We supply power to workshops, pumping stations and plant rooms, and want our own open diesel generator set: engine, alternator, cooling, controls and starting batteries on one base, without an enclosure.
The engine is under contract. The rest, alternator included, is to be designed for our own build around bought components.

1. Output: at least 180 kW continuous at power factor 0.8, 400/230 V three-phase with neutral, 50 Hz.
2. Engine (given): six-cylinder turbocharged diesel, 230 kW at 1,500 rpm, 24 V, 880 kg. It rejects 130 kW to coolant and 45 kW to charge air. Housing SAE 1: bore 511.2 mm, twelve M10 on 530.2 mm. Flywheel SAE 14: recess 466.7 mm, eight M12 on 438.15 mm, floor 25.4 mm inside the housing face. The sump reaches 300 mm below the crank axis.
3. Volume: 300 sets a year. Build cost at most EUR 30,000 each, engine included. Special tooling must pay for itself within two years.
4. Size: at most 3,000 x 1,500 x 1,700 mm high. Dry mass with batteries at most 2,500 kg.
5. It arrives complete. On site we connect only 12 mm fuel hoses to the building's tank, a DN 100 PN 6 exhaust flange, and load cables of 150 mm2 with M10 lugs.
6. Handling: lifted by crane with a spreader beam, dragged over door sills, carried by lorry and ship at up to 0.8 g sideways.
7. Engine vibration must be kept from the floor and the operator's panel.
8. A 12 mm test finger must not touch moving or live parts. Alternator to IP23.
9. It must shut down on overload, low oil pressure, hot coolant or overspeed, and have an emergency stop.
10. Oil filter, starter, batteries and the alternator's serviceable electrical parts must be reachable from the long sides without removing a major unit.

**Design reasoning**

**What the engine leaves for the load**

1. **Rating: 200 kW, 250 kVA.** Of the engine's 230 kW, the radiator fan takes 8 kW and I estimate 15 kW of alternator loss. That leaves 207 kW. Current is 250,000 / (1.732 x 400) = 361 A. Torque is 230,000 / 157 = 1,464 N m. Four poles at 1,500 rpm give 50 Hz.

**One shaft line between engine and alternator**

2. **A single-bearing alternator.** A two-bearing machine needs a second bracket, 105 mm deep if it matches the rear one, plus a coupling, and both machines must be aligned on every skid. Instead, a cast adaptor bolts to the SAE 1 housing, and three 1.5 mm spring-steel discs join flywheel and rotor. They centre the rotor's drive end and still flex. The rear end runs in a 6310 bearing with 2 mm of axial room, shared with a wave spring.

3. **Brushless excitation.** Slip rings would carry the 50 A field current through brushes that wear in continuous duty. An exciter and six rotating diodes avoid that. Two slotted covers on the barrel give a hand access to the diodes.

4. **A barrel as large as the SAE 1 flange, 554 mm.** The 474 mm stator core sits on six welded bars. This leaves 34 mm round its back for cooling air. Pins through barrel and bars into the core take short-circuit torque. I estimate 0.5 m3/s of air, which 15 kW warms by 15 / (0.5 x 1.2) = 25 K.

**A base that can be dragged, lifted and stood on**

5. **Folded rails, not rolled channel.** A standard 200 mm channel has a flange of 75 mm, but the cabinet posts are 122 mm deep. Each rail is a folded 6 mm web and bottom flange under a 5 mm cap 140 mm wide. The ends slope up for door sills, and four cut-away gussets take sling hooks.

6. **Crank axis 525 mm above the floor.** The sump then ends at 225 mm, 55 mm above the cross members.

7. **Six rubber mounts and 20 mm feet.** Engine and alternator together are about 1,650 kg. At 0.8 g they push sideways with 12.9 kN, or 2.2 kN a mount; I take 3.2 kN for uneven sharing. A rear foot has a lever of 302 mm to its lower bolts, so 966 N m acts on a section 85 x 20 mm: 170 MPa. The weight, 2.7 kN on a mount 50 mm inboard, adds 24 MPa, and the engine's lean adds more. Plate this thick yields at 225 MPa. A 16 mm plate would reach 266 MPa from the side push alone.

**Controls that do not shake with the engine**

8. **The cabinet stands on the skid.** On the alternator it would need no posts, but it would move with the engine. Two posts carry a control box above a breaker box. The main cables arch with slack and cross a 177 mm rubber gaiter to the breaker box, where glands grip them.

9. **Conductors for 361 A.** The 150 mm2 cables carry 2.4 A/mm2 and the 30 x 6 mm bars 2.0 A/mm2. The breaker has a 400 A frame. The load's phase lugs go on its lower pads, the neutral and earth lugs on bars beside it.

**Heat out at one end**

10. **Radiator on the skid.** A remote one would add pipework on site. A 900 mm pusher fan blows through the charge cooler and then the radiator, away from the engine. Its shroud leaves 15 mm at the blade tips. The exhaust leaves through a cast elbow and bellows, so the site's pipe does not hold the moving engine.

**Where tooling pays at 300 a year**

11. **Dies only for laminations and a few small parts.** Each 420 mm core takes 840 laminations of 0.5 mm, or 252,000 a year. That justifies stamping. Press tools for the frame and cabinet would mostly serve 300 to 1,200 parts a year each, so the cost limit sends those to laser and press brake.

**Making**
- Skid, feet, posts, boxes and guards: S235 or DC01, laser-cut, folded and welded. Bends keep the radii of the standard tools.
- Barrel: rolled and welded, then its end faces and core seat are bored true.
- Rear bracket and adaptor: sand-cast iron with draft and cores; spigots turned. Alternator fan: sand-cast aluminium. Exhaust elbow: cored ductile iron.
- Shaft and drive hub: turned C45; the shaft's seats are ground.
- Stator and rotor cores: stamped and welded stacks.
- Windings: copper, impregnated after winding.
- Controller bezel, case and keypad: moulded.
- Charge pipes: bent stainless tube with a welded bead at each hose.
- Bought: engine, cooling cores, radiator fan, air cleaner, mounts, bearing, diodes, breaker, switches, batteries, hoses and bellows.

**Assembly**
1. Weld and paint the skid; bolt on the mounts.
2. Press the wound stator into the barrel and pin it; fit adaptor and baffle.
3. Build and balance the rotor, pass it through the stator, then fit bearing, rear bracket and discs.
4. Lower the engine onto its mounts.
5. Bring up the alternator; bolt adaptor to housing, then discs to flywheel through the adaptor's windows. Close the screens.
6. Fit exhaust, air cleaner, charge pipes, guard, fan and radiator.
7. Fit posts and boxes, then the plates wired on the bench. Thread the main cables before crimping their alternator-end lugs, then close the covers and hang the door.
8. Fit batteries, connect negative last, fill and load-test.

**Check against the brief**
- Output: 200 kW by the power balance; to be tested under load.
- Engine faces: met. The adaptor spigot is 511.1 mm in 511.2, the discs 466.6 mm in 466.7, and they seat 25.4 mm inside the housing face. The cooling cores are rated at just the 130 and 45 kW required, and the radiator gets air warmed by the charge cooler. Its maker must confirm 130 kW in such air, or a larger core is needed; to be tested hot.
- Volume, cost and tooling payback: processes chosen for 300 a year; not costed. A set's cost and the dies' payback must be calculated before release. Few dedicated tools and bought major units serve this aim.
- Size: met at 2,700 x 1,322 x 1,544 mm of 3,000 x 1,500 x 1,700, over the stop button and the upper charge hose.
- Mass: estimated at 2,200 kg; to be weighed.
- Site connections: partly met. Fuel unions, exhaust flange and lug positions fit, but the five M32 glands for the load cables and the M10 bolt for the neutral lug are not included. The set must ship with both: the glands in their plate, the bolt with washer and nut on the neutral bar. A lug does not pass a gland, so each load cable must be threaded before its lug is crimped.
- Lifting, dragging and 0.8 g: the rear feet are not yet shown to hold. Their 194 MPa leaves out the lean, which must be worked out, and they need ribs if the sum passes 225; skid, front feet, hooks and mounts are to be tested.
- Vibration: to be tested. If the alternator's two mounts carry all its estimated 770 kg, each has 385 kg against a rating of 400. This is close for an estimate: above 800 kg the alternator needs larger mounts.
- Test finger: **missed at the belt drive and below the fan.** The hood leaves the cabinet side open. From the cabinet side a hand can reach the belt and, through the opening in the fan guard, the fan. A finger can also reach the fan from below, through the 25 mm gap between its shroud plate and the charge cooler. A second hood and a strip over this gap are needed before release.
- IP23: **missed at the terminal box.** The alternator's air slots are 8 mm wide at most, but each side wall of the box has a notch of about 30 x 40 mm beside the barrel's rear ring, which stays open. Both need a closing plate; spray is then to be tested.
- Shutdowns and emergency stop: provided by current transformers, oil and coolant senders, a speed pickup and a button that cuts the fuel relay; to be tested.
- Service access: met by the layout. The diodes are reached from the far side, as the breaker box stands in front of the near barrel cover.

Other trade-offs: the fan guard's 11 mm slots stop the test finger, but the blades run less than 50 mm behind them, so a thinner finger could reach. The slots must narrow to 8 mm, where ISO 13857 asks for 20 mm and the blades keep 47; more of them keep the air flowing. The belt hood has the same slots less than 14 mm from the crank damper, and must be made without them. Turbocharger, elbow and bellows have no outer heat shield. They need perforated covers like the manifold's, left open where the charge pipe passes 11 mm from the bellows. The engine's rocking must be checked against this gap, and the pipe moved if they can touch; the temperature of all these covers is to be measured at full load. The cabinet door has no stay and swings to 169 degrees, where its hinge screws meet; a stay must be added. The battery switch is rated 300 A and carries about 600 A for the seconds of a start, which needs a test. If its maker does not allow that current, a larger one must replace it before release.

The model below still lacks the changes named above, and release waits for them.

design.py (build123d, millimetres) builds the pieces and their assembly, and ends with product, the parts list, where each made piece names the folder of its shop programs. Its other words: bodies: what moves as one, the first standing still; joins: how the copies of a body hold; joints: a tree, each at 0 in the pose drawn; stops: copies that meet at the end of a range; loops: pins that close a linkage; couples: gears, screws, belts and cables; followers: pushed along until they touch; springs: their two ends; cables: drawn only; order: each copy with the way it comes from, and how far; show: about six seconds of the product at work; stands: false if it is held, hung or bolted down; mounted: what a wall, door or bench holds; yearly: how many are made in a year; spec: the ratings, loads, sizes and flows of such a product; drives: what moves each axis; harnesses: wires and cables with their ends, holds and runs, cut to length. Part 1 of 11:

FILE: design.py
"""Open diesel generator set, 200 kW at 400/230 V and 50 Hz: x runs from the alternator to the radiator, the cabinet faces -y."""

import math
from functools import cache
from itertools import accumulate, pairwise

from build123d import *


# ---------------------------------------------------------------- sizes: general
BEND_R = {0.3: 0.3, 1: 1.5, 1.5: 2, 2: 2.5, 3: 4, 4: 5, 5: 6.5, 6: 8, 10: 15}  # inside radius by sheet thickness
PITCH = {3: 0.5, 4: 0.7, 5: 0.8, 6: 1, 8: 1.25, 10: 1.5, 12: 1.75, 16: 2, 20: 1.5, 22: 1.5, 25: 1.5, 32: 1.5, 56: 2}
CLEAR = {3: 3.4, 4: 4.5, 5: 5.5, 6: 6.6, 8: 9, 10: 11, 12: 13.5, 16: 17.5}
HEX = {5: (8, 3.5, 4.7), 6: (10, 4, 5.2), 8: (13, 5.3, 6.8), 10: (16, 6.4, 8.4), 12: (18, 7.5, 10.8), 16: (24, 10, 14.8)}  # flats, head, nut
PAN = {2.9: (5.5, 2.4), 3: (5.6, 2.4), 4: (8, 3.1), 5: (9.5, 3.7), 6: (12, 4.6)}  # head across, high
WASHER = {6: (6.4, 12, 1.6), 8: (8.4, 16, 1.6), 10: (10.5, 20, 2), 12: (13, 24, 2.5), 16: (17, 30, 3)}
WIDE_WASHER, CONICAL_WASHER = (24, 2), (23, 2.5)  # across, thick
LOCK_FLANGE = {5: (11.8, 1), 6: (14.2, 1.1), 8: (17, 2), 10: (22.3, 2), 16: (35, 3)}  # across, thick
LOCK_NUT_H = {6: 7, 8: 9.2, 12: 14.4}
WELD_NUT = (10.5, 14, 6.5)  # pilot, flats, high
TOOTHED = {6: (11, 1.4), 10: (18, 1.8)}  # across, and high as tightened
CLINCH = {5: (6.4, 8.7, 2), 6: (8.7, 11, 4)}  # hole, body across, high
SMALL_LUG_T, LARGE_LUG_T = 1, 2  # palms of ring lugs to 10 and to 50 mm2
CLIP_T, CLIP = 2, {6: (14, 24), 10: (20, 35)}  # a P-clip by its bolt: wide, reach
PRESS = 0.09  # interference of shrunk cores and hubs
DRAFT, BLEND = 1.5, 3  # on castings and mouldings; the radius in a casting's corners
AXIS_Z = 525

# ---------------------------------------------------------------- sizes: skid
SKID_L, SKID_W, SKID_H = 2700, 1250, 200
RAIL_T, RAIL_Y, RAIL_FLANGE = 6, 525, 95
CAP_T, CAP_W, CAP_LIP = 5, 140, 25
CAP_Y = (SKID_W - CAP_W) / 2
END_T, MEMBER_T = 5, 4
END_PROFILE = [(0, SKID_H), (0, 60), (59, 10)]
TOW_D, TOW_X, TOW_Z = 56, 107, 54
ANCHOR_X = (185, 1250, 2515)
GUSSET_T, GUSSET_X, LIFT_X = 6, 1386, (726, 2141)
BEARER_T, BEARER_W, BEARER_H, BEARER_Z = 10, 150, 90, 170
MOUNT_H, MOUNT_BASE_T, MOUNT_HOLES, MOUNT_RUBBER = 75, 4, 124, 42
FOOT_Z = BEARER_Z + MOUNT_H
ALT_MOUNT_X, ALT_MOUNT_Y = 520, 360
REAR_MOUNT_X, FRONT_MOUNT_X, ENGINE_MOUNT_Y = 1170, 1990, 240
EARTH_X, EARTH_Z, EARTH_BOSS = 700, 110, (30, 20)
FUEL_CLIP_X, FUEL_CLIP_Y, FUEL_CLIP_Z = (365, 705), 194, 40  # on the engine block
UNION_X, UNION_Z = (1600, 1680), 110  # fuel in and back

# ---------------------------------------------------------------- sizes: alternator
SAE_X = 1040  # face of the flywheel housing
SAE_BORE, SAE_CIRCLE, SAE_D = 511.2, 530.2, 554  # SAE 1
DISC_D, DISC_CIRCLE, DISC_FLOOR = 466.7, 438.15, 25.4  # SAE 14
DISC_T, DISCS, HUB_CIRCLE = 1.5, 3, 132
BRACKET_X, BARREL_X, BARREL_L = 55, 160, 720
BARREL_D, BARREL_T, RING_T, RING_BORE, RING_CIRCLE = SAE_D, 6, 20, 490, 528
LANDING_BAR, LANDING_OUT, LANDING_LEAD, LANDING_BARS = 40, 20, (15, 2), 6  # square; beyond the core; the lead-in's length and depth
ACCESS_X, ACCESS_W, ACCESS_COVER_W, ACCESS_ANGLE = 255, 118, 146, 110  # a window on each side, from the top
ACCESS_HALF, ACCESS_SCREW, ACCESS_COVER_HALF, ACCESS_ROWS = 19, 22.5, 25, (-13.5, -4.5, 4.5, 13.5)  # degrees from its middle
BAFFLE, BAFFLE_T, BAFFLE_CIRCLE = (470, 330), 2, 452
ADAPTOR_X = BARREL_X + BARREL_L
CAP_D, CAP_CIRCLE, COVER_T = 190, 160, 3
CORE_X, CORE_L, CORE_D, CORE_BORE, AIR_GAP = 345, 420, 474, 320, 2
STATOR_PIN, STATOR_PIN_X, STATOR_PIN_DRILLED = (12, 60), 500, 24
SLOTS, SLOT_W, SLOT_H, SLOT_LIP, OVERHANG = 48, 11, 35, 2, 75
LINER_T, WEDGE_T, LINER_OUT = 0.3, 2, 8
POLE_W, POLE_ROOT, POLE_NECK, SHOE_W, SHOE_R, POLE_WRAP_T = 100, 70, 125, 172, 146, 1
DAMPER_D, DAMPER_R, DAMPER_ANGLES, DAMPER_T = 8, 148, (-21, -7, 7, 21), 4
COIL_STEPS = ((19, POLE_ROOT + POLE_WRAP_T, 82), (30, 82, POLE_NECK - POLE_WRAP_T))  # build, from, to
SUPPORT_D, SUPPORT_Y, SUPPORT_OUT, POLE_WEDGE_L, POLE_WEDGE_X, POLE_WEDGE_DUCT, POLE_WEDGE_DUCT_AT = 12, 30, 28, 40, (90, 290), 22, 95
BEARING_X, BEARING_BORE, BEARING_D, BEARING_W, END_FLOAT = 64, 50, 110, 27, 2  # ISO 15, 6310
O_RING_BORE, O_RING_CORD = 109, 3
WAVE_SPRING, WAVE_PRELOAD = (109, 98, 0.8, 6), 0.3  # outside, inside, thick, waves
EXCITER_X, EXCITER_L, EXCITER_D, EXCITER_BORE, EXCITER_GAP = 125, 35, 350, 222, 1
EXCITER_POLES, EXCITER_POLE_W, EXCITER_SLOTS, EXCITER_SHOE, ARMATURE_SLOT = 10, 36, 30, 118, (21, 9)
EPOXY_T = 0.15  # the exciter's cores are insulated by a fused coat
RECTIFIER_X, RECTIFIER_T, DIODE_R, DIODE_ANGLES, PLATE_SCREW_ANGLES = 200, 12, 78, (-50, 0, 50), (-25, 25)
RECTIFIER_D, LEAD_HOLE_R, LEAD_ANGLES, VARISTOR_R, VARISTOR = 230, 107, (60, 180, 300), 80, (32, 12)
CIRCLIP, CIRCLIP_GROOVE = (2.5, 7.4), (76.5, 2.65)  # thick, wide; across, wide: DIN 471, 80
EXCITER_SEAT, RECTIFIER_SEAT, CORE_SEAT, FAN_SEAT, HUB_SEAT = 70, 80, 100, 90, 85
BLOWER_X, BLOWER_L, BLOWER_D, BLOWER_BLADES, BLOWER_TIP, BLOWER_T, BLOWER_LEAD = 898, 80, 400, 12, 3, 7, 2
HUB_D, HUB_FLANGE_D, HUB_FLANGE_L, HUB_TAPPED, HUB_SPIGOT, HUB_SPIGOT_PLAY = 124, 164, 40, 26, (104, 4.4), 0.04
HUB_X, BLOWER_PARTING = BLOWER_X + BLOWER_L + 2, BLOWER_L - BLOWER_T / 2
DISC_X = SAE_X + DISC_FLOOR - DISCS * DISC_T
CORE_KEY, FAN_KEY, HUB_KEY = (28, 16, 200), (25, 14, 45), (22, 14, 56)  # DIN 6885
SCREEN_T, SCREEN_W, SCREEN_SCREW_ANGLES = 1.5, 150, (30, 150)
SCREEN_ROWS, SCREEN_SLOTS, SCREEN_PITCH, SCREEN_SLOT, SCREEN_GAP = (58, 67, 76, 113, 122, 131, 140, 160, 169), 11, 10.5, (8, 39), 0.2
SADDLE_T, SADDLE_PITCH, SOLE_T, SOLE_EARTH = 10, 150, 10, (42, 25)
TERMINAL_X, TERMINAL_L, TERMINAL_HALF, TERMINAL_TOP, TERMINAL_KNEE, TERMINAL_T = 138, 462, 305, 440, 250, 2
LID_SCREW_X, LID_SCREW_Y = (-170, 170), 293
STUD_Y, STUD_Z, STUD_BOARD_T, STUD_BEARER_X, STUD_BEARER, BEARER_EARTH_Y = 200, 855, 10, (255, 545), (30, 8), -150
LEAD_OUT, LEAD_OUT_X = (104, 136, 15), 110  # window in the barrel
AVR_SIZE, AVR_HOLES, AVR_Y, AVR_Z, BOARD_T = (140, 100), (124, 84), 120, 360, 1.6
AVR_TERMINALS, AVR_PITCH = [(62, 22), (62, -22), (62, 0)], 7.5  # supply, field, sensing
TOROID, TOROID_Y, TOROID_Z = (125, 55), -70, 372

# ---------------------------------------------------------------- sizes: engine, from the crank axis at the block's rear face
ENGINE_X, BLOCK_L, SKIRT_Y, PAN_Z, DECK_Z, GASKET_T, HEAD_Z, COVER_Z = 1170, 900, 180, -80, 380, 2, 520, 645
NEAR_Y, FAR_Y = -135, 165
JACKET_Y, JACKET_Z, WATER_HOLE, WATER_HOLE_Y = (-124, 84), (172, 364), 12, (-92, 75)
BORE, STROKE, ROD_L, CROWN, BORE_PITCH = 114, 144, 230, 78, 140
CYLINDERS = [800 - BORE_PITCH * k for k in range(6)]
MAINS = [30 + BORE_PITCH * k for k in range(7)]
FIRED = (0, 240, 480, 120, 600, 360)  # crank degrees since each cylinder fired, order 1-5-3-6-2-4
MAIN_D, PIN_D, WRIST_D, LINER_D, PLAY = 98, 76, 45, 128, 0.1
SHELL_T, BIG_END_D, SMALL_END_D, WRIST_L, LINER_FLANGE, LINER_SEAL_Z = 2.5, 80, 49, 84, (134, 8), 160
MAIN_BOLT_Y, MAIN_SEAT, ROD_BOLT_Y, ROD_SEAT, HEAD_BOLT_Y, HEAD_BOLT_L = 68, 58, 49.5, 34, 46, 200
CAM_Y, CAM_Z, CAM_BASE, CAM_NOSE, CAM_LIFT = 126, 168, 21, 11, 8
VALVE_X, VALVE_TOP, ROCKER_Y, ROCKER_Z, PAD_R, SPRING_L = 27, 585, 70, 600, 8, 52
GUIDE_D, GUIDE_Z, PEDESTAL_BOLT_Y, PEDESTAL_SEAT, PEDESTAL_TOP, SOFT_GASKET_T = 15, (470, 535), 100, 540, 634, 1.5
MODULE, CRANK_TEETH, CAM_TEETH, RING_TEETH, PINION_TEETH = 3.5, 40, 80, 140, 12
GEAR_X, GEAR_W, BELT_X, BELT_W, BELT_T = 906, 30, 1016, 25, 2.5
RIBS, RIB_PITCH, RIB_ROOT, RIB_H, RIB_FLANK, PULLEY_HALF = 7, 3.56, 3, 2.4, 20, 14.5  # ISO 9982, profile PK
TENSIONER_Y, TENSIONER_Z, IDLER_Y, IDLER_Z, IDLER_R = -154, -62, -142, 38, 35
TENSIONER_ARM, TENSIONER_TAKE_UP, TENSIONER_LIFT, TENSIONER_PEG = (-21, -15), 10, 20, 10  # from the belt's middle; degrees
CHARGER_EAR, CHARGER_BOLTS = (18, 30), [(-216, z) for z in (300, 342)]  # from the block's front face
NOSE_D, NOSE_KEY, NOSE_KEY_X, LIP_GRIP = 70, (20, 12, 30), (921, 1000), 1.4  # DIN 6885
CAM_NOSE_D, PUMP_SHAFT_D, GEAR_KEY, GEAR_KEY_X = 38, 32, (10, 8, 22), 921  # DIN 6885
GEAR_CASE_L, GEAR_COVER_T, FLYWHEEL_CIRCLE, SUMP_Y, SUMP_Z, SUMP_BOLT_Y = 44, 6, 100, 160, -300, 172
OIL_TEETH, OIL_ANGLE, OIL_GEAR_TEETH, OIL_GEAR_X, OIL_GEAR_W, OIL_SHAFT_D = 28, 165, 12, 876, 20, 16  # 40 litres a minute
OIL_PORT_Y, OIL_DRILL_X, OIL_DRILL, GALLERY, RISER_OIL_Y = 17, 864, 10, (-105, 161), 89
COOLER_X, COOLER_Z, COOLER_FEED_Z, CHANNEL_Y, RETURN_X, RELIEF_X, RELIEF_Z = 817, (205, 335), 110, -192, 745, 708, (140, 200)
FUEL_RAIL_Y, FUEL_RAIL_Z, FUEL_INLET_X, CLAMP_BOLT_Y, CLAMP_Z = -76, 560, 849, 54, 530
FILLER_X, BREATHER_X, COVER_PORT_Y, DIPSTICK, DIPSTICK_LEAN = 660, 110, 90, (450, 180, 60), 17
BREATHER_Z, INJECTOR_PLUG, DRAIN, SENDER_PORT = 662, (380, 533), (450, 166, -255), (450, -150)
THRUST_X, THRUST_FACE, OIL_KEY = MAINS[3], 17.5, (5, 5, 22)
HOUSING_BACK, PICKUP_X, EYE_FOOT, FAN_BEARINGS, FAN_ARM_BOLTS = 18, -40, 440, (-12, 32), [(y, z) for y in (-60, -110) for z in (300, 342)]
PUMP_HEADS, PUMP_THROW, WATER_BEARING_X, THERMOSTAT_SEAT = (-105, -55), 4, -42, -80
BYPASS, BYPASS_Z, BYPASS_D, COOLER_FACE, COOLANT_SENDER_Z = (933, -190), (235, 440), 22, -206, 475
PUMP_Y, PUMP_Z, INJECTOR_Y = 252, 336, 32
FAN_Z, FAN_SEAT_X, FAN_CIRCLE = 325, 1130, 90
CHARGER_Y, CHARGER_Z, WATER_Y, WATER_Z = -305, 325, -215, 165
PULLEY_R, CHARGER_R, WATER_R = 95, 40, 55
STARTER_ANGLE, PINION_THROW = 142, 22
SOLENOID_R, SOLENOID_TILT, SOLENOID_END, SOLENOID_STUD, LEVER_X = 89, 17, 212, 14, 43
ARMATURE_X, PLUNGER_END, PLUNGER_POCKET = (110, 230), 144, 116
STARTER_R = MODULE * (RING_TEETH + PINION_TEETH) / 2
STARTER_Y, STARTER_Z = STARTER_R * math.cos(math.radians(STARTER_ANGLE)), STARTER_R * math.sin(math.radians(STARTER_ANGLE))
PORT_Z, MANIFOLD_Y = 450, -190
TURBO_Y, TURBO_Z, COMPRESSOR_X, TURBINE_X, TURBINE_END = -260, 635, 222, 380, 495
PAD_Y, PAD_TAPPED, PAD_HOLES = 280, 28, [(x, z) for x in (-36, 36) for z in (22, 115)]
FRONT_HOLES = [(x, z) for x in (-35, 35) for z in (-55, -5)]
STRAP_X, STRAP_W, STRAP_T, STRAP_TOP, STRAP_HOLES = -70, 110, 6, 447, [(-30, 240), (30, 240)]
FOOT_T, FOOT_W, FOOT_SOLE_L = 20, 120, 140
SHIELDS = {"short": (66, 166, (92,)), "long": (416, 378, (60, 236))}  # start, length, bolts
SHIELD_T, SHIELD_Y, SHIELD_BAND_T = 1, -60, 1.5
SHIELD_PROFILE = [(-20, 62), (SHIELD_Y, 30), (SHIELD_Y, -40), (-44, -60)]
STAY_Y, STAY_T, STAY_FOOT, STAY_HEAD = -194, 6, (580, 512), (670, 622)
INLET_X, INLET_Y, INLET_Z = 245, 228, 565
THERMOSTAT_X, THERMOSTAT_Y, THERMOSTAT_Z, WATER_X, WATER_INLET_Z = 915, -180, 605, 942, 57
FILTER_X, FILTER_Y, FILTER_Z, FILTER_L = 622, -232, 338, 305
OIL_ELEMENT_L, FUEL_ELEMENT_L = FILTER_L - 13, 145
SENDER_X, SENDER_OUT, SENDER_Z, SENDER_T = 56, 30, 146, 3

# ---------------------------------------------------------------- sizes: intake, exhaust, charge air
CLEANER_X, CLEANER_Z, CLEANER_D, CLEANER_Y, CLEANER_L = 952, AXIS_Z + TURBO_Z, 344, -135, 465
CLEANER_FEET = [(x, y) for x in (-80, 80) for y in (85, 345)]
INDICATOR, DUST_Y = (30, 96), 408
SNORKEL_Y, SNORKEL_D, SNORKEL_Z, HAT_D = 95, 150, 286, 395
INTAKE_D, INTAKE_WALL, INTAKE_TUBE_X, INTAKE_TUBE_L, INTAKE_TUBE_T, INTAKE_HOSE_X = 127, 8, 1032, 103, 2, 1092
SHELF_T = 6
EXHAUST_REACH, EXHAUST_RISE, EXHAUST_D, EXHAUST_BORE, EXHAUST_CIRCLE, FLANGE_T = 125, 105, 106, 94, 138, 12
RIM_D, RIM_T, FLANGE_D, EXHAUST_BEND, FLANGE_GASKET_T = 124, 8, 166, 85, 1.5
V_FLANK, V_PILOT = 20, (100, 2)  # both rims and the band; the turbine's spigot
BELLOWS_H, V_BOLT_Y, V_GAP, V_LUG = 215, 73, 2, 15
CHARGE_D, CHARGE_WALL, CHARGE_BEND, CHARGE_Z, CHARGE_Y, COOLER_PORT_Y, COLD_Z = 102, 3.5, 155, 1420, -130, 450, 1480
HUMP_L, HUMP_WALL, HUMP_CLAMP, PIPE_GAP = 150, 5, 56, 16
BEAD_H, BEAD_AT = 2.5, 40  # SAE J1231; from a hose's middle, just inside its clamp
ELBOW_HOSE_X, ELBOW_Z, COOLER_HOSE_X = 1532, 1402, 2250
HOT_PATH = [(ELBOW_HOSE_X + PIPE_GAP / 2, CHARGE_Y, ELBOW_Z), (1885, CHARGE_Y, ELBOW_Z), (2035, -COOLER_PORT_Y, CHARGE_Z), (COOLER_HOSE_X - PIPE_GAP / 2, -COOLER_PORT_Y, CHARGE_Z)]
COLD_PATH = [(ENGINE_X + INLET_X, INLET_Y, AXIS_Z + INLET_Z + PIPE_GAP), (ENGINE_X + INLET_X, INLET_Y, COLD_Z), (COOLER_HOSE_X - PIPE_GAP / 2, INLET_Y, COLD_Z)]

# ---------------------------------------------------------------- sizes: radiator
SIDE_X, SIDE_W, SIDE_Y, SIDE_FLANGE, SIDE_T, SIDE_TOP, SIDE_FOOT_T = 2350, 340, 542, 63, 4, 1535, 6
SIDE_FOOT_X, SIDE_FOOT_Y = (-100, 100), 580
FAN_D, FAN_BLADES, SHROUD_D, SHROUD_T, SHROUD_RING_L = 900, 12, 930, 2, 60
GUARD_X, GUARD_HALF, GUARD_H, GUARD_T = 2215, 540, 1000, 1.5
GUARD_BOLT_Y, GUARD_BOLT_Z = 575, (-465, -155, 155, 465)
GUARD_SLOT, GUARD_PITCH, GUARD_OPENING = (11, 47), (18, 54), (-435, 100, -380, 90)
BELT_GUARD = [(-140, -480), (150, -480), (150, 125), (-110, 125)]  # from the fan's axis
BELT_GUARD_D, BELT_GUARD_TAB, BELT_GUARD_BOLTS = 86, 50, [*[(168, z) for z in (-432, -162, 81)], (-108, -460), (-72, 143)]
COOLER_BOLTS = [(2460, z) for z in (435, 1265)]
RADIATOR_BOLTS = [(x, z) for x in (2600, 2655) for z in (280, 1430)]
WATER_D, WATER_WALL, TOP_PORT, BOTTOM_PORT, FILLER = 52, 4.5, (2440, THERMOSTAT_Y, 1465), (2370, -440, 262), (2590, -450, 1520)
TOP_PATH = [(ENGINE_X + THERMOSTAT_X, THERMOSTAT_Y, AXIS_Z + THERMOSTAT_Z - 40), (ENGINE_X + THERMOSTAT_X, *TOP_PORT[1:]), (TOP_PORT[0] + 40, *TOP_PORT[1:])]
BOTTOM_PATH = [(ENGINE_X + WATER_X, WATER_Y, AXIS_Z + WATER_INLET_Z + 40), (ENGINE_X + WATER_X, WATER_Y, 470), (2150, -385, 435), (2200, *BOTTOM_PORT[1:]), (BOTTOM_PORT[0] + 40, *BOTTOM_PORT[1:])]
BOTTLE, BOTTLE_Y, BOTTLE_Z, BOTTLE_BOLTS = (150, 210, 212), -395, 1112, [(-45, -24), (-105, -24)]
BOTTLE_TAPPED, BOTTLE_TAB_T, BOTTLE_TAB_Y, BOTTLE_TAB_BOLTS = 14, 4, (-60, 12), [(-44, -40), (-4, -40)]
GUARD_RAIL, GUARD_RAIL_WALL = 25, 2

# ---------------------------------------------------------------- sizes: cabinet; on its panels u is to the right, v up, w toward the operator
CABINET_X, CABINET_W, CABINET_BACK, CABINET_FRONT, SHEET_T, FRAME_T, FRAME_W = 367, 510, -490, -660, 2, 3, 24
CONTROL_Z, CONTROL_H, DOOR_D, DOOR_GAP = 1098, 436, 20, 1
POWER_Z, POWER_H = 620, 500
CONTROL_D = CABINET_BACK - CABINET_FRONT - DOOR_D - DOOR_GAP - FRAME_T
POWER_D = CABINET_BACK - CABINET_FRONT - SHEET_T - FRAME_T
POST_T, POST_FRONT, POST_FLANGE, POST_TOP, POST_FOOT_W, POST_FOOT_T = 3, -612, 27, 1320, 58, 6
POST_FOOT_BOLTS = [(x, y) for x in (17, 43) for y in (-585, -545)]
CONTROL_BOLTS = [(y, z) for y in (-520, -580) for z in (945, 1290)]
POWER_BOLTS = [(y, z) for y in (-555, -590) for z in (420, 820)]
COVER_SCREWS = [(u, v) for u in (-243, 0, 243) for v in (-238, 0, 238) if u or v]
WINDOW, WINDOW_V, RECESS = (180, 176), -18, 44
HINGE_V, HINGE_L, HINGE_OUT, HINGE_LEAF_T, HINGE_SCREW, DOOR_SWING = (-145, 155), 42, 5, 2.5, (9, 12), 169
HINGE_BAR = (6, 10, 360)
CONTROLLER, CONTROLLER_V, CONTROLLER_CUTOUT, BEZEL_H, CASE_WALL = (216, 158), 58, (184, 139), 12, 2.5
CONTROLLER_SCREWS = [(u, v) for u in (-100, 100) for v in (-70, 70)]
BOARD, CASE, CASE_D, PANEL_SINK = (176, 130), (182, 137), 18, 0.5
PLUG_V, PLUG_POLES, PLUG_PITCH, PIN_HOLE = (54, -26), 8, 5.08, 1.4
PLUGS = [(u, v) for v in PLUG_V for u in (-30, 30)]  # transformers, engine, voltages, supply and outputs
BOARD_SCREWS = [(u, v) for u in (-82, 82) for v in (-59, 59)] + [(u, v) for u in (-59, 0, 59) for v in PLUG_V]
MAT_T, SWITCH_H = 1.5, 5
LOOM_RISE = 24
CONTACT_U, CONTACT_H, CONTACT_ENTRY = 9, 42, 40
DISPLAY, DISPLAY_V = (72, 36), 24
KEYS = [(-72.5 + 29 * k, -44, 18) for k in range(6)] + [(-72.5, -16, 14), (72.5, -16, 14), (-70, DISPLAY_V, 32)]
SWITCH_U, SWITCH_V, DEVICE_HOLE, LEGEND_T, STOP_TRAVEL = 79, -66, 22.5, 1, 5  # IEC 60947-5-1, 22 mm
LATCH_U, CAM_T, CAM_W, CAM_RAMP = 195, 4, 24, (2.6, 20)  # the ramp's depth and angle
SEAL_W, SEAL_T, SEAL_INSET, DOOR_RIM, DOOR_RIM_GAP = 12, 6, 20.5, (3, 15, 12), 0.5  # the rim's bar and its bend
EARTH_STUD_V, EARTH_STUD_W, EARTH_STUD_SEAT, DOOR_STUD, DOOR_BOND_V = -90, 80, 2, (-160, 128), 90
COVER_STUD, LID_STUD, TERMINAL_STUD = (-170, 40), (184, 170), (184, 370)  # earth points
BAR_COVER_U, BAR_COVER_V, BAR_COVER_T, SPACER_L = (-102, 164), (78, 222), 2, 125
SPACERS = [(u, v) for u in (-90, 152) for v in (92, 150)]
PILLAR_D, PILLAR_H, PLATE_T, PLATE_W = 16, 10, 3, 440
CONTROL_PILLARS = [(u, v) for u in (-200, 200) for v in (-160, 160)]
POWER_PILLARS = [(u, v) for u in (-200, 200) for v in (-205, 145)]
PLATE_FACE = SHEET_T + PILLAR_H + PLATE_T
DIN_V, DIN_L, DIN_H, DIN_SCREW_U = (90, -90), 400, 7.5, (-187.5, 187.5)  # EN 60715
RAIL_DEVICES = {"Miniature breaker": (18, 82, 44, 66, 1), "Relay": (29, 78, 28, 68, 2), "Terminal block": (8, 56, 36, 40, 1),
                "Bridge terminal": (32, 56, 36, 46, 4), "End stop": (8, 45, 28, 35, 1)}  # wide, high, shoulder, nose, poles
DUCT_W, DUCT_T, DUCT_PITCH, DEVICE_GAP = 40, 1.5, 20, 0.2
BREAKER, POLE_PITCH, POLE_V, PAD_W, TOGGLE_W, TOGGLE_SWING = (140, 257, 110), 45, 112, 38, 72, 35
TRIP_BUTTON = (-48, -28)
BREAKER_SCREWS = [(u, v) for u in (-22.5, 22.5) for v in (-88, 88)]
BAR_W, BAR_T, BAR_END, BAR_REACH, CABLE_Z, CABLE_D, LUG_T, LUG_RISE, LUG_MOUTH = 30, 6, 15, 78, 825, 19, 4, 11, 57
BAR_U, NEUTRAL_V, OUTPUT_V, CT_V = (-POLE_PITCH, 0, POLE_PITCH, 115), (-40, 90), -POLE_V - BAR_END, 132
AUX_U, AUX_V = 80, 12.5  # sensing cable above, earth lead below
BUSH, BUSH_U, BUSH_T, BUSH_WINDOW, BUSH_SCREWS = (290, 80), 35, 8, (216, 52, 10), [(u, v) for u in (-133, 133) for v in (-28, 28)]
GAITER_L, GAITER_FLANGE_T, GAITER_FOLDS, GAITER_FOLD, GAITER_WALL = -TERMINAL_HALF - CABINET_BACK - BUSH_T, 4, 5, 6, 2
CABLE_ARCH, CABLE_LEVEL_Y = [(110, STUD_Z), (10, 905), (-90, 905), (-240, CABLE_Z)], -270  # the main cables' slack, and where their sleeves start
GLAND_PLATE, GLAND_PLATE_W, GLAND_PLATE_SCREWS = (330, 110), 67, [(u, w) for u in (-153, 153) for w in (-43, 43)]
EARTH_BAR_U, EARTH_BAR_V, EARTH_BAR_L, EARTH_BAR_HOLES, LOAD_EARTH = -150, -60, 132, (-54, -32, -10, 14), 48
POLE_LUG_W = PLATE_FACE + PAD_W + LUG_RISE  # each outgoing cable runs straight down from its lug through its gland
GLAND_SPOTS = [(u, GLAND_PLATE_W - w) for u, w in zip((EARTH_BAR_U + LOAD_EARTH, *BAR_U), (*[POLE_LUG_W] * 4, POLE_LUG_W + BAR_T))]
GLAND_HOLE = 32.3  # M32
HARNESS_U, HARNESS_W, HARNESS_HOLE, HARNESS_OUT = 205, 120, 25.3, (145, -188)  # M25
LINK_L = CONTROL_Z - CONTROL_H / 2 - POWER_Z - POWER_H / 2 + 2 * SHEET_T

# ---------------------------------------------------------------- sizes: batteries
BATTERY, BATTERY_X, BATTERY_Y, BATTERY_POST = (450, 185, 215), (1075, 1530), -447, (160, 48)
TRAY_X, TRAY, TRAY_T, TRAY_Z = 1302.5, (990, 200, 25), 3, 230
BATTERY_Z = TRAY_Z + TRAY_T
TRAY_STOP = (4, 110, 20)
TRAY_FOOT_X, TRAY_FOOT_Y = (964, 1560), (-578, -505)
TIE_X, TIE_FOOT_Y, TIE_ANGLE, CLAMP_BAR, CLAMP_T = 472, 75, 35, 28, 3
TIE_BOSS, TIE_SLEEVE, TIE_ROD_L, TIE_THREADS, TIE_TAPPED = (20, 32), (16, 3, 12), 290, (26, 45), 15  # across, wall, length on the axis
ISOLATOR_X, ISOLATOR_Z = 1835, 405
FUSE_HOLDER, FUSE_SPOT, FUSE_PEG, FUSE_MOUTH = (28, 40, 16), (32, -75), 6.5, 6

# ---------------------------------------------------------------- sizes: wiring
TRUNK_D, CONDUIT_D, EARTH_LEAD_D, SENSING_D = 23, 16.6, 11.6, 7  # over conduits 17 and 12, a 50 mm2 lead and the sensing cable
SEALED_SOCKET, ECU_SOCKETS = (14.4, 13.4, 12), {6: (20.4, 16.4, 14), 12: (33.9, 16.4, 14)}  # Superseal 1.5 and Deutsch DT: wide, high, deep
STUD_COLLAR, TAB = 4, (6.3, 0.8, 8)  # under a ring lug; a flat tab, DIN 46244
CT_SCREW_U, CT_SCREW_V, SHUNT_TRIP = 12, 30, (40, 70)
BARREL_CLIP, STARTER_CLIP, CHARGER_CLIP = (800, 56), (155, -64, 0), (-92, -80, 0)  # x and angle; seats on the two machines
BLOCK_CLIP, BLOCK_EARTH, HOUSING_CLIP, MANIFOLD_CLIP = (662, -200, -42), (625, -197, -58), (-108, 0, 289), (345, 301, 450)  # on the engine
INJECTOR_BAR = (40, 631, 6)  # y, z, across: the injectors' loom is tied to it
TRAY_EARS, TRAY_END_EAR, TRAY_EAR = (-270, 60, 390), 55, (30, 50)  # x along the back; y on the end; wide, high
FUSE_BLOCK, FUSE_BLOCK_Y, FUSE_BLOCK_EAR, FUSE_PITCH, FUSE_ROWS = (60, 48, 28), 269, (-34, 3), 14, {"feed": 18, "controller": -9, "regulator": -19}
EDGING_T, EDGING_LIP, WINDOW_ROOM = 2, 6, 3
TIE_SLOT, TIE_BRIDGE = (8, 3.5), 13  # a cable tie goes through two slots so far apart
SHELF_U, SHELF_V, SHELF_W, SHELF_TIES, SHELF_LANES = (-175, 110), -178, 74, (75, 5, -40), (39, 57)  # the control plate's folded shelf: its top face
FINGER, LOOP_W = 20, 85  # the fingers from which the door's looms leave, and how far forward they are tied
SIGNAL_FINGER, VOLTS_FINGER_U, VOLTS_PLATE_TIE = (-190, -130), -165, (-207, -35)
RISER = (0, 128)  # the tie on the relay coils' wires
SENSING_U, SENSING_V, SENSING_TIES = 207, 160, ((-50, 70), (130, 45, -40))
EARTH_LANES, EARTH_TIES, FRAME_EARTH_U, FRAME_EARTH_TIES, BOX_EARTH_U, BOX_EARTH_TIES = (-167, -188, -209), (-70, 25), 83, (45, -100), 207, (-130, 90)
LEDGE_U, LEDGE_V, LEDGE_W, LEDGE_LANES = 170, 172, 24, (93, 111)  # the breaker plate's ledge for the sensing cable and the breaker loom
CARRIER_W, CARRIER_H, CARRIER_U, CARRIER_V, CARRIER_OUT = 12, 12, 122, (-26, 165), 21  # the door's loom carrier
SIGNAL_TIE, VOLTS_TIE = (-200, 100), (-168, 40)  # where the two looms reach the door
TERMINALS = {**dict.fromkeys(("can", "can low", "speed", "speed return", "screens", "oil", "coolant", "senders", "charge", "ecu", "crank", "plus"), "Terminal block"),
             "minus": "Bridge terminal", "trip": "Terminal block", "amps": "Bridge terminal"}  # from the left; the bridges of minus are shut, those of amps only for service
TERMINALS_U, MODULE_PITCH = -126.5, 18.2

ADD, CUT, KEEP = Mode.ADD, Mode.SUBTRACT, Mode.INTERSECT
X, Y, Z = Vector(1, 0, 0), Vector(0, 1, 0), Vector(0, 0, 1)
RUN = -X  # the engine turns about this: anticlockwise seen from the flywheel (SAE J824), so that the fan pushes


# ---------------------------------------------------------------- sketches
def polar(r, angle):
    return r * math.cos(math.radians(angle)), r * math.sin(math.radians(angle))


def circle_of(d, count, start=0):
    return [polar(d / 2, start + 360 * k / count) for k in range(count)]


def outline(corners):
    """A polygon; a third number rounds that corner."""
    with BuildSketch() as sketch:
        Polygon(*[c[:2] for c in corners], align=None)
        for u, v, r in (c for c in corners if len(c) > 2):
            fillet(sketch.vertices().sort_by_distance((u, v, 0))[0], r)
    return sketch.sketch


def disc(d, bore=0, at=(0, 0)):
    with BuildSketch() as sketch, Locations(at):
        Circle(d / 2)
        if bore:
            Circle(bore / 2, mode=CUT)
    return sketch.sketch


def panes(w, h, r=0, at=((0, 0),)):
    """Rectangles, with corners of radius r, about the points at."""
    with BuildSketch() as one:
        RectangleRounded(w, h, r) if r else Rectangle(w, h)
    return Sketch([Pos(*p) * one.sketch.face() for p in at])


def pierced(sheet, openings):
    """A face with a field of openings."""
    return Face(sheet.face().outer_wire(), [f.outer_wire() for group in openings for f in group.faces()])


def beside(points, t):
    """The line that runs t to the left of points."""
    left = [Z.cross(Vector(*b) - Vector(*a)).normalized() for a, b in zip(points, points[1:])]
    steps = [(m + n) * (t / (1 + m.dot(n))) for m, n in zip([left[0], *left], [*left, left[-1]])]
    return [(u + s.X, v + s.Y) for (u, v), s in zip(points, steps)]


def folded(points, t):
    """Section of a bent sheet: one face runs through points, the metal lies to its left."""
    face, back = list(points), beside(points, t)
    for k in range(1, len(points) - 1):
        a, b, c = (Vector(*p) for p in points[k - 1:k + 2])
        outer = (b - a).cross(c - b).Z > 0
        face[k], back[k] = (*face[k], BEND_R[t] + t * outer), (*back[k], BEND_R[t] + t * (not outer))
    return outline(face + back[::-1])


def wrapped(circles):
    """The outline that a band takes round circles (u, v, r), listed counter-clockwise; one with a negative radius presses on its back."""
    following = circles[1:] + circles[:1]
    leave = [math.degrees(math.atan2(b[1] - a[1], b[0] - a[0]) - math.acos((a[2] - b[2]) / math.dist(a[:2], b[:2]))) for a, b in zip(circles, following)]

    def on(c, angle):
        return Vector(*c[:2]) + Vector(*polar(c[2], angle))

    with BuildSketch() as sketch:
        with BuildLine():
            for c, after, a, b in zip(circles, following, leave[-1:] + leave, leave):
                ThreePointArc(on(c, a), on(c, a + ((b - a) % 360 - 360 * (c[2] < 0)) / 2), on(c, b))
                Line(on(c, b), on(after, b))
        make_face()
    return sketch.sketch


def ridged(width, parting, reach):
    """Section of a slab along u that is thickest at the parting, and thins by the draft to both sides."""
    thin = width / 2 - reach * math.tan(math.radians(DRAFT))
    return [(parting - reach, -thin), (parting, -width / 2), (parting + reach, -thin), (parting + reach, thin), (parting, width / 2), (parting - reach, thin)]


def gear(teeth, tooth_at, backlash=0.5):
    """Spur teeth of 20 degrees, one of them centred on the angle tooth_at."""
    pitch = MODULE * teeth / 2
    base, root, tip = pitch * math.cos(math.radians(20)), pitch - 1.25 * MODULE, pitch + 0.9 * MODULE

    def half(r):
        roll = [math.acos(min(base / q, 1)) for q in (pitch, r)]
        return math.degrees((math.pi * MODULE - backlash) / 4 / pitch + math.tan(roll[0]) - roll[0] - math.tan(roll[1]) + roll[1])

    edges, step = [], 360 / teeth
    for a in (tooth_at + k * step for k in range(teeth)):
        rise, fall = ([polar(r, a + side * half(r)) for r in (root, pitch, tip)] for side in (-1, 1))
        edges += [Edge.make_three_point_arc(*rise), Edge.make_line(rise[2], fall[2]), Edge.make_three_point_arc(*fall[::-1]), Edge.make_line(fall[0], polar(root, a + step - half(root)))]
    return Face(Wire(edges))


# ---------------------------------------------------------------- features, for use inside BuildPart
def shaped(section):
    return outline(section) if isinstance(section, list) else section


def along_x(section, x0, x1, mode=ADD):
    """Extrudes a section drawn in (y, z)."""
    extrude(Plane.YZ.offset(x0) * shaped(section), x1 - x0, dir=X, mode=mode)


def along_y(section, y0, y1, mode=ADD):
    """Extrudes a section drawn in (x, z)."""
    extrude(Plane.XZ.offset(-y0) * shaped(section), y1 - y0, dir=Y, mode=mode)


def along_z(section, z0, z1, mode=ADD):
    """Extrudes a section drawn in (x, y)."""
    extrude(Plane.XY.offset(z0) * shaped(section), z1 - z0, dir=Z, mode=mode)


def block(x, y, z, mode=ADD, r=0):
    """A block between the limits x, y and z, all its edges rounded by r."""
    x, y, z = sorted(x), sorted(y), sorted(z)
    box = Solid.make_box(x[1] - x[0], y[1] - y[0], z[1] - z[0], Plane((x[0], y[0], z[0])))
    add(box.fillet(r, box.edges()) if r else box, mode=mode)


def bosses(d, places, way, length, mode=ADD):
    add([Solid.make_cylinder(d / 2, length, Plane(p, z_dir=way)) for p in places], mode=mode)


def holes(d, places, way, depth):
    bosses(d, places, way, depth, CUT)


def blind_taps(d, places, way, depth):
    """Threads of that depth, in core holes that are drilled two pitches deeper."""
    core, floor = round(d - PITCH[d] + 0.01, 1), depth + 2 * PITCH[d]
    for place in places:
        turned([(0, 0), (0, d / 2), (depth, d / 2), (depth, core / 2), (floor, core / 2), (floor + 0.3 * core, 0)], way, place, CUT)


def bar(d, a, b, mode=ADD):
    bosses(d, [a], Vector(b) - Vector(a), (Vector(b) - Vector(a)).length, mode)


def turned(profile, way=X, at=(0, 0, 0), mode=ADD):
    """Revolves a profile of (length, radius) about the axis through at."""
    plane = Plane(at, x_dir=way, z_dir=Plane(at, z_dir=way).x_dir)
    revolve(plane * shaped(profile), Axis(at, way), mode=mode)


def steps(*stations):
    """Profile of a stepped shaft from (start, diameter) pairs and its end."""
    *seats, end = stations
    ends = [s[0] for s in seats[1:]] + [end]
    return [(seats[0][0], 0), *[(x, d / 2) for (start, d), stop in zip(seats, ends) for x in (start, stop)], (end, 0)]


def duct(points, d, bore, radius, mode=ADD):
    """A pipe through corner points, with bends of that centre-line radius."""
    points, edges = [Vector(p) for p in points], []
    here = points[0]
    for a, b, c in zip(points, points[1:], points[2:]):
        into, out = (b - a).normalized(), (c - b).normalized()
        half = math.radians(into.get_angle(out)) / 2
        start, end = b - into * radius * math.tan(half), b + out * radius * math.tan(half)
        edges += [Edge.make_line(here, start), Edge.make_three_point_arc(start, b + (out - into).normalized() * radius * (1 / math.cos(half) - 1), end)]
        here = end
    sweep(Plane(points[0], z_dir=points[1] - points[0]) * disc(d, bore), Wire([*edges, Edge.make_line(here, points[-1])]), mode=mode)


def hose_bead(end, inward, mode=ADD):
    """The bead round a charge-air port, from the port's end."""
    turned(disc(2 * BEAD_H, at=(BEAD_AT - PIPE_GAP / 2, CHARGE_D / 2)), inward, end, mode)


def pan(w, h, depth, t):
    """A sheet on z = 0 with four sides folded up; the corners close to a seam above their reliefs."""
    corner, seam = BEND_R[t] + t, t + 0.2
    along_y(folded([(-w / 2, depth), (-w / 2, 0), (w / 2, 0), (w / 2, depth)], t), corner - h / 2, h / 2 - corner)
    along_x(folded([(-h / 2, depth), (-h / 2, 0), (h / 2, 0), (h / 2, depth)], t), corner - w / 2, w / 2 - corner)
    along_z(panes(t, h - 2 * seam, at=[(s * (w - t) / 2, 0) for s in (-1, 1)]), corner + 1, depth)
    along_z(panes(w - 2 * seam, t, at=[(0, s * (h - t) / 2) for s in (-1, 1)]), corner + 1, depth)


def on_x(x, spots):
    return [(x, y, z) for y, z in spots]


def on_y(y, spots):
    return [(x, y, z) for x, z in spots]


def on_z(z, spots):
    return [(x, y, z) for x, y in spots]


def mirrored(piece, plane):
    with BuildPart() as part:
        add(piece.mirror(plane))
    return part.part


# ---------------------------------------------------------------- standard parts
def hexagon(flats, z0, z1):
    corner = flats / math.sqrt(3)
    along_z(circle_of(2 * corner, 6), z0, z1)


@cache
def make_bolt(d, length):
    """ISO 4017."""
    with BuildPart() as part:
        hexagon(HEX[d][0], 0, HEX[d][1])
        turned([(0, 0), (0, d / 2), (length - 0.6, d / 2), (length, d / 2 - 0.6), (length, 0)], -Z)
    return part.part


@cache
def make_nut(d):
    """ISO 4032."""
    with BuildPart() as part:
        hexagon(HEX[d][0], 0, HEX[d][2])
        holes(d, [(0, 0, 0)], Z, HEX[d][2])
    return part.part


@cache
def make_lock_nut(d):
    """ISO 7040."""
    flats, _, high = HEX[d]
    with BuildPart() as part:
        hexagon(flats, 0, high)
        turned([(high, 0), (high, 0.47 * flats), (LOCK_NUT_H[d], 0.4 * flats), (LOCK_NUT_H[d], 0)], Z)
        holes(d, [(0, 0, 0)], Z, LOCK_NUT_H[d])
    return part.part


@cache
def make_flange_nut(d):
    """DIN 6926."""
    across, thick = LOCK_FLANGE[d]
    with BuildPart() as part:
        add(make_lock_nut(d))
        turned([(0, d / 2), (0, across / 2), (thick, across / 2 - 0.6), (thick, d / 2)], Z)
    return part.part


@cache
def make_weld_nut():
    """DIN 929, M8, from the sheet's face"""
    pilot, flats, high = WELD_NUT
    with BuildPart() as part:
        hexagon(flats, 0, high)
        along_z(disc(pilot), -0.9, 0)
        holes(8, [(0, 0, high)], -Z, 2 * high)
    return part.part


@cache
def make_dowel(d, length):
    """ISO 2338."""
    with BuildPart() as part:
        along_z(disc(d), 0, length)
        chamfer(part.edges().filter_by(GeomType.CIRCLE), d / 10)
    return part.part


@cache
def make_washer(d):
    """ISO 7089."""
    with BuildPart() as part:
        along_z(disc(WASHER[d][1], WASHER[d][0]), 0, WASHER[d][2])
    return part.part


@cache
def make_collared_bolt(d, length, across, thick):
    """A hexagon screw that bears on a flange or on a captive washer."""
    with BuildPart() as part:
        hexagon(HEX[d][0], thick, thick + HEX[d][1])
        turned([(-thick, 0), (-thick, across / 2 - 0.6), (0, across / 2), (0, d / 2), (length - 0.6, d / 2), (length, d / 2 - 0.6), (length, 0)], -Z)
    return part.part

@cache
def make_conical_washer():
    """DIN 6796 for M10, pressed flat."""
    with BuildPart() as part:
        along_z(disc(CONICAL_WASHER[0], WASHER[10][0]), 0, CONICAL_WASHER[1])
    return part.part


@cache
def make_toothed_washer(d):
    """DIN 6797 A."""
    across, high = TOOTHED[d]
    with BuildPart() as part:
        along_z(disc(across, WASHER[d][0]), 0, high)
        along_z(around(panes(across / 5, across / 10, at=[(across / 2, 0)]), 8), 0, high, CUT)
    return part.part


@cache
def make_screw(d, length):
    """ISO 7045, or a tapping screw with the same head."""
    across, high = PAN[d]
    with BuildPart() as part:
        turned([(-length, 0), (-length, 0.4 * d), (0.12 * d - length, d / 2), (0, d / 2), (0, across / 2), (high, across / 2, high / 2), (high, 0)], Z)
        for w, h in ((across / 2, d / 6), (d / 6, across / 2)):
            along_z(panes(w, h), high / 2, high, CUT)
    return part.part


@cache
def make_washer_screw(d, length):
    """ISO 10644: a pan head over a captive washer."""
    _, across, thick = WASHER[d]
    with BuildPart() as part:
        add(Pos(0, 0, thick) * make_screw(d, length))
        along_z(disc(across + 2), 0, thick)
    return part.part


@cache
def make_socket_screw(length):
    """ISO 4762, M6."""
    with BuildPart() as part:
        turned([(-length, 0), (-length, 2.4), (0.6 - length, 3), (0, 3), (0, 5), (6, 5, 0.5), (6, 0)], Z)
        along_z(circle_of(10 / math.sqrt(3), 6), 2.7, 6, CUT)
    return part.part


@cache
def make_o_ring():
    with BuildPart() as part:
        Torus((O_RING_BORE + O_RING_CORD) / 2, O_RING_CORD / 2)
    return part.part


@cache
def make_standoff():
    with BuildPart() as part:
        along_z(disc(7.1, 4), 0, 12)
    return part.part


@cache
def make_clinch_nut(d):
    """Self-clinching nut, from the sheet's face."""
    hole, across, high = CLINCH[d]
    with BuildPart() as part:
        turned([(-0.9, d / 2), (-0.9, hole / 2), (0, hole / 2), (0, across / 2), (high, across / 2), (high, d / 2)], Z)
    return part.part


@cache
def make_earth_stud():
    """Weld stud M6 with a contact flange, ISO 13918"""
    with BuildPart() as part:
        turned(steps((0, 14), (EARTH_STUD_SEAT, 6), 14), Z)
    return part.part


@cache
def make_terminal_nut(d=10):
    """Lock nut under a moulded cap that covers a live stud"""
    with BuildPart() as part:
        hexagon(HEX[d][0] + 1, 0, HEX[d][2])
        turned([(0, 0), (0, 0.8 * d), (2 * d, 0.7 * d, 0.3 * d), (2 * d, 0)], Z)
        holes(d, [(0, 0, 0)], Z, 1.8 * d)
    return part.part


@cache
def make_p_clip(d, bolt=10):
    """Cushioned clip for a line that runs along y, from its bolt"""
    wide, reach = CLIP[bolt]
    half, middle = wide / 2, (d + CLIP_T) / 2
    with BuildPart() as part:
        along_z([(-half - 1, -half, 0.4 * wide), (reach, -half), (reach, half), (-half - 1, half, 0.4 * wide)], 0, CLIP_T)
        along_y(disc(d + 2 * CLIP_T, d, (reach, middle)), -half, half)
        holes(d, [(reach, -half, middle)], Y, wide)
        holes(WASHER[bolt][0], [(0, 0, 0)], Z, CLIP_T)
    return part.part


def tapped_boss(d, seat, out, high):
    """A spot-faced boss for a clip or an earth lead"""
    bosses(2.4 * d, [seat], -out, high)
    holes(d, [seat], -out, d + 5)


def sealed_mouth(top):
    """With its two tabs"""
    wide, high, deep = SEALED_SOCKET
    along_z(panes(wide, high), top - deep, top, CUT)
    along_z(panes(1.5, 0.8, at=[(-3, 0), (3, 0)]), top - deep, top - 1)


def deutsch_mouth(pins, x, y, z):
    """Opens toward +y: two rows of pins, and the wedge between them"""
    wide, high, deep = ECU_SOCKETS[pins]
    along_y(panes(wide, high, at=[(x, z)]), y - deep, y, CUT)
    along_y(panes(wide - 10, 2, at=[(x, z)]), y - deep, y - 2)
    bosses(1.6, [(x + 4.4 * (k - (pins - 2) / 4), y - deep, z + s * 4.5) for k in range(pins // 2) for s in (-1, 1)], Y, deep - 4)


def sealed_socket(top):
    """Shroud for a Superseal plug of two pins that comes out along z"""
    wide, high, deep = SEALED_SOCKET
    along_z(panes(wide + 3, high + 3, 2), top - deep - 2, top)
    sealed_mouth(top)


def flat_tab(root, way):
    """Stands along x"""
    along_x(panes(*TAB[:2], at=[root[1:]]), *sorted((root[0], root[0] + way * TAB[2])))


def tie_slots(spots, upright=False):
    """A pair of slots across a loom at each spot"""
    if upright:
        return panes(*TIE_SLOT[::-1], 1, [(u + s * TIE_BRIDGE / 2, v) for u, v in spots for s in (-1, 1)])
    return panes(*TIE_SLOT, 1, [(u, v + s * TIE_BRIDGE / 2) for u, v in spots for s in (-1, 1)])


@cache
def make_hose_clamp(d, width):
    """Band and screw housing for a hose of outside diameter d, about z."""
    with BuildPart() as part:
        along_z(disc(d + 2), -width / 2, width / 2)
        block((d / 2, d / 2 + 9), (-12, 12), (-width / 2 + 1, width / 2 - 1))
        bosses(6, [(d / 2 + 5, 12, 0)], Y, 16)
        holes(d, [(0, 0, -width / 2)], Z, width)
    return part.part


@cache
def make_key(w, h, length):
    """DIN 6885 A, about its middle."""
    with BuildPart() as part:
        along_z(wrapped([((w - length) / 2, 0, w / 2), ((length - w) / 2, 0, w / 2)]), -h / 2, h / 2)
    return part.part


@cache
def make_lug(hole):
    """Compression lug for 150 mm2: the palm lies on z = 0, the barrel, full of strands, points to +y."""
    with BuildPart() as part:
        along_z([(-14, -14, 8), (14, -14, 8), (14, 22), (8, 30), (-8, 30), (-14, 22)], 0, LUG_T)
        bosses(21, [(0, LUG_MOUTH, LUG_RISE)], -Y, 32)
        holes(17, [(0, LUG_MOUTH, LUG_RISE)], -Y, 2)
        holes(hole, [(0, 0, 0)], Z, LUG_T)
    return part.part


# ---------------------------------------------------------------- skid
@cache
def make_rail():
    """Web and bottom flange, from the middle of the web's outer face."""
    half = SKID_L / 2
    _, knee, toe = beside(END_PROFILE, END_T)
    with BuildPart() as part:
        along_x(folded([(-RAIL_FLANGE, 0), (RAIL_T, 0), (RAIL_T, SKID_H - CAP_T)], RAIL_T), END_T - half, half - END_T)
        left = [(END_T - half, SKID_H), (knee[0] - half, knee[1], 8), (toe[0] - half, toe[1]), (toe[0] - half, -1)]
        along_y(left + [(-c[0], *c[1:]) for c in left[::-1]], -RAIL_FLANGE, RAIL_T, KEEP)
        holes(TOW_D, [(TOW_X - half, 0, TOW_Z)], Y, RAIL_T)
        holes(18, [(x - half, -62, 0) for x in ANCHOR_X], Z, RAIL_T)
    return part.part


@cache
def make_far_rail():
    with BuildPart() as part:
        add(make_rail().mirror(Plane.XZ))
        holes(DEVICE_HOLE, [(x - SKID_L / 2, 0, UNION_Z) for x in UNION_X], -Y, RAIL_T)
    return part.part


@cache
def make_fuel_union():
    """Bulkhead union with a barb at each end, from the web's outer face"""
    with BuildPart() as part:
        hexagon(27, 0, 8)
        turned(steps((-45, 12), (-18, 22), (8, 12), 35), Z)
        holes(8, [(0, 0, -45)], Z, 80)
    return part.part


def post_foot_spots():
    return [(CABINET_X + s * (CABINET_W / 2 + x), y) for s in (-1, 1) for x, y in POST_FOOT_BOLTS]


@cache
def make_rail_cap():
    """Top of the cabinet-side rail, from the middle of its top face."""
    half = CAP_W / 2

    def local(spots):
        return [(x - SKID_L / 2, y + CAP_Y, 0) for x, y in spots]

    with BuildPart() as part:
        along_x(folded([(half, -CAP_LIP), (half, 0), (-half, 0), (-half, -CAP_LIP)], CAP_T), END_T - SKID_L / 2, SKID_L / 2 - END_T)
        holes(CLEAR[8], local(post_foot_spots()), -Z, CAP_T)
        holes(CLEAR[12], local((SIDE_X + SIDE_W / 2 + x, -SIDE_FOOT_Y) for x in SIDE_FOOT_X), -Z, CAP_T)
        holes(WELD_NUT[0], local((x, y) for x in TRAY_FOOT_X for y in TRAY_FOOT_Y), -Z, CAP_T)
    return part.part


@cache
def make_far_rail_cap():
    return mirrored(make_rail_cap(), Plane.XZ)


@cache
def make_end_plate():
    with BuildPart() as part:
        along_y(folded(END_PROFILE, END_T), -CAP_W / 2, CAP_W / 2)
        along_x(panes(22, 50, 10, [(0, 98)]), 0, END_T, CUT)
    return part.part


@cache
def make_end_member():
    half = SKID_W / 2 - CAP_W
    with BuildPart() as part:
        along_y(folded([(60, SKID_H), (0, SKID_H), (0, 55), (60, 55)], MEMBER_T), -half, half)
    return part.part


@cache
def make_gusset(lifting):
    """Plate between a rail's flanges; the lifting kind is cut away to take a sling hook."""
    top, out = SKID_H - CAP_T, RAIL_Y + CAP_T - SKID_W / 2
    web = [(-45, top), (-45, 118, 20), (0, 66)] if lifting else [(0, top)]
    with BuildPart() as part:
        along_x([(0, 16), (-10, RAIL_T), (-65, RAIL_T), (out, 125), (out, top - 8), (out + 8, top), *web], -GUSSET_T / 2, GUSSET_T / 2)
    return part.part


@cache
def make_bearer(mount_y):
    """Cross member under a pair of mounts, from the middle of its top face"""
    half, reach = BEARER_W / 2, RAIL_Y - RAIL_T
    with BuildPart() as part:
        along_y(folded([(half, -BEARER_H), (half, 0), (-half, 0), (-half, -BEARER_H)], BEARER_T), -reach, reach)
        holes(10, [(0, s * mount_y + k * MOUNT_HOLES / 2, 0) for s in (-1, 1) for k in (-1, 1)], -Z, BEARER_T)
    return part.part


@cache
def make_earth_boss():
    """Tapped boss on the inside of the rail"""
    with BuildPart() as part:
        along_z(disc(EARTH_BOSS[0], 10), 0, EARTH_BOSS[1])
    return part.part


@cache
def make_mount():
    """Base and rubber cone."""
    with BuildPart() as part:
        along_z(wrapped([(0, -MOUNT_HOLES / 2, 16), (0, 0, 50), (0, MOUNT_HOLES / 2, 16), (0, 0, 50)]), 0, MOUNT_BASE_T)
        turned([(MOUNT_BASE_T, 0), (MOUNT_BASE_T, 44), (MOUNT_RUBBER, 36), (MOUNT_RUBBER, 0)], Z)
        holes(CLEAR[10], [(0, s * MOUNT_HOLES / 2, 0) for s in (-1, 1)], Z, MOUNT_BASE_T)
    return part.part
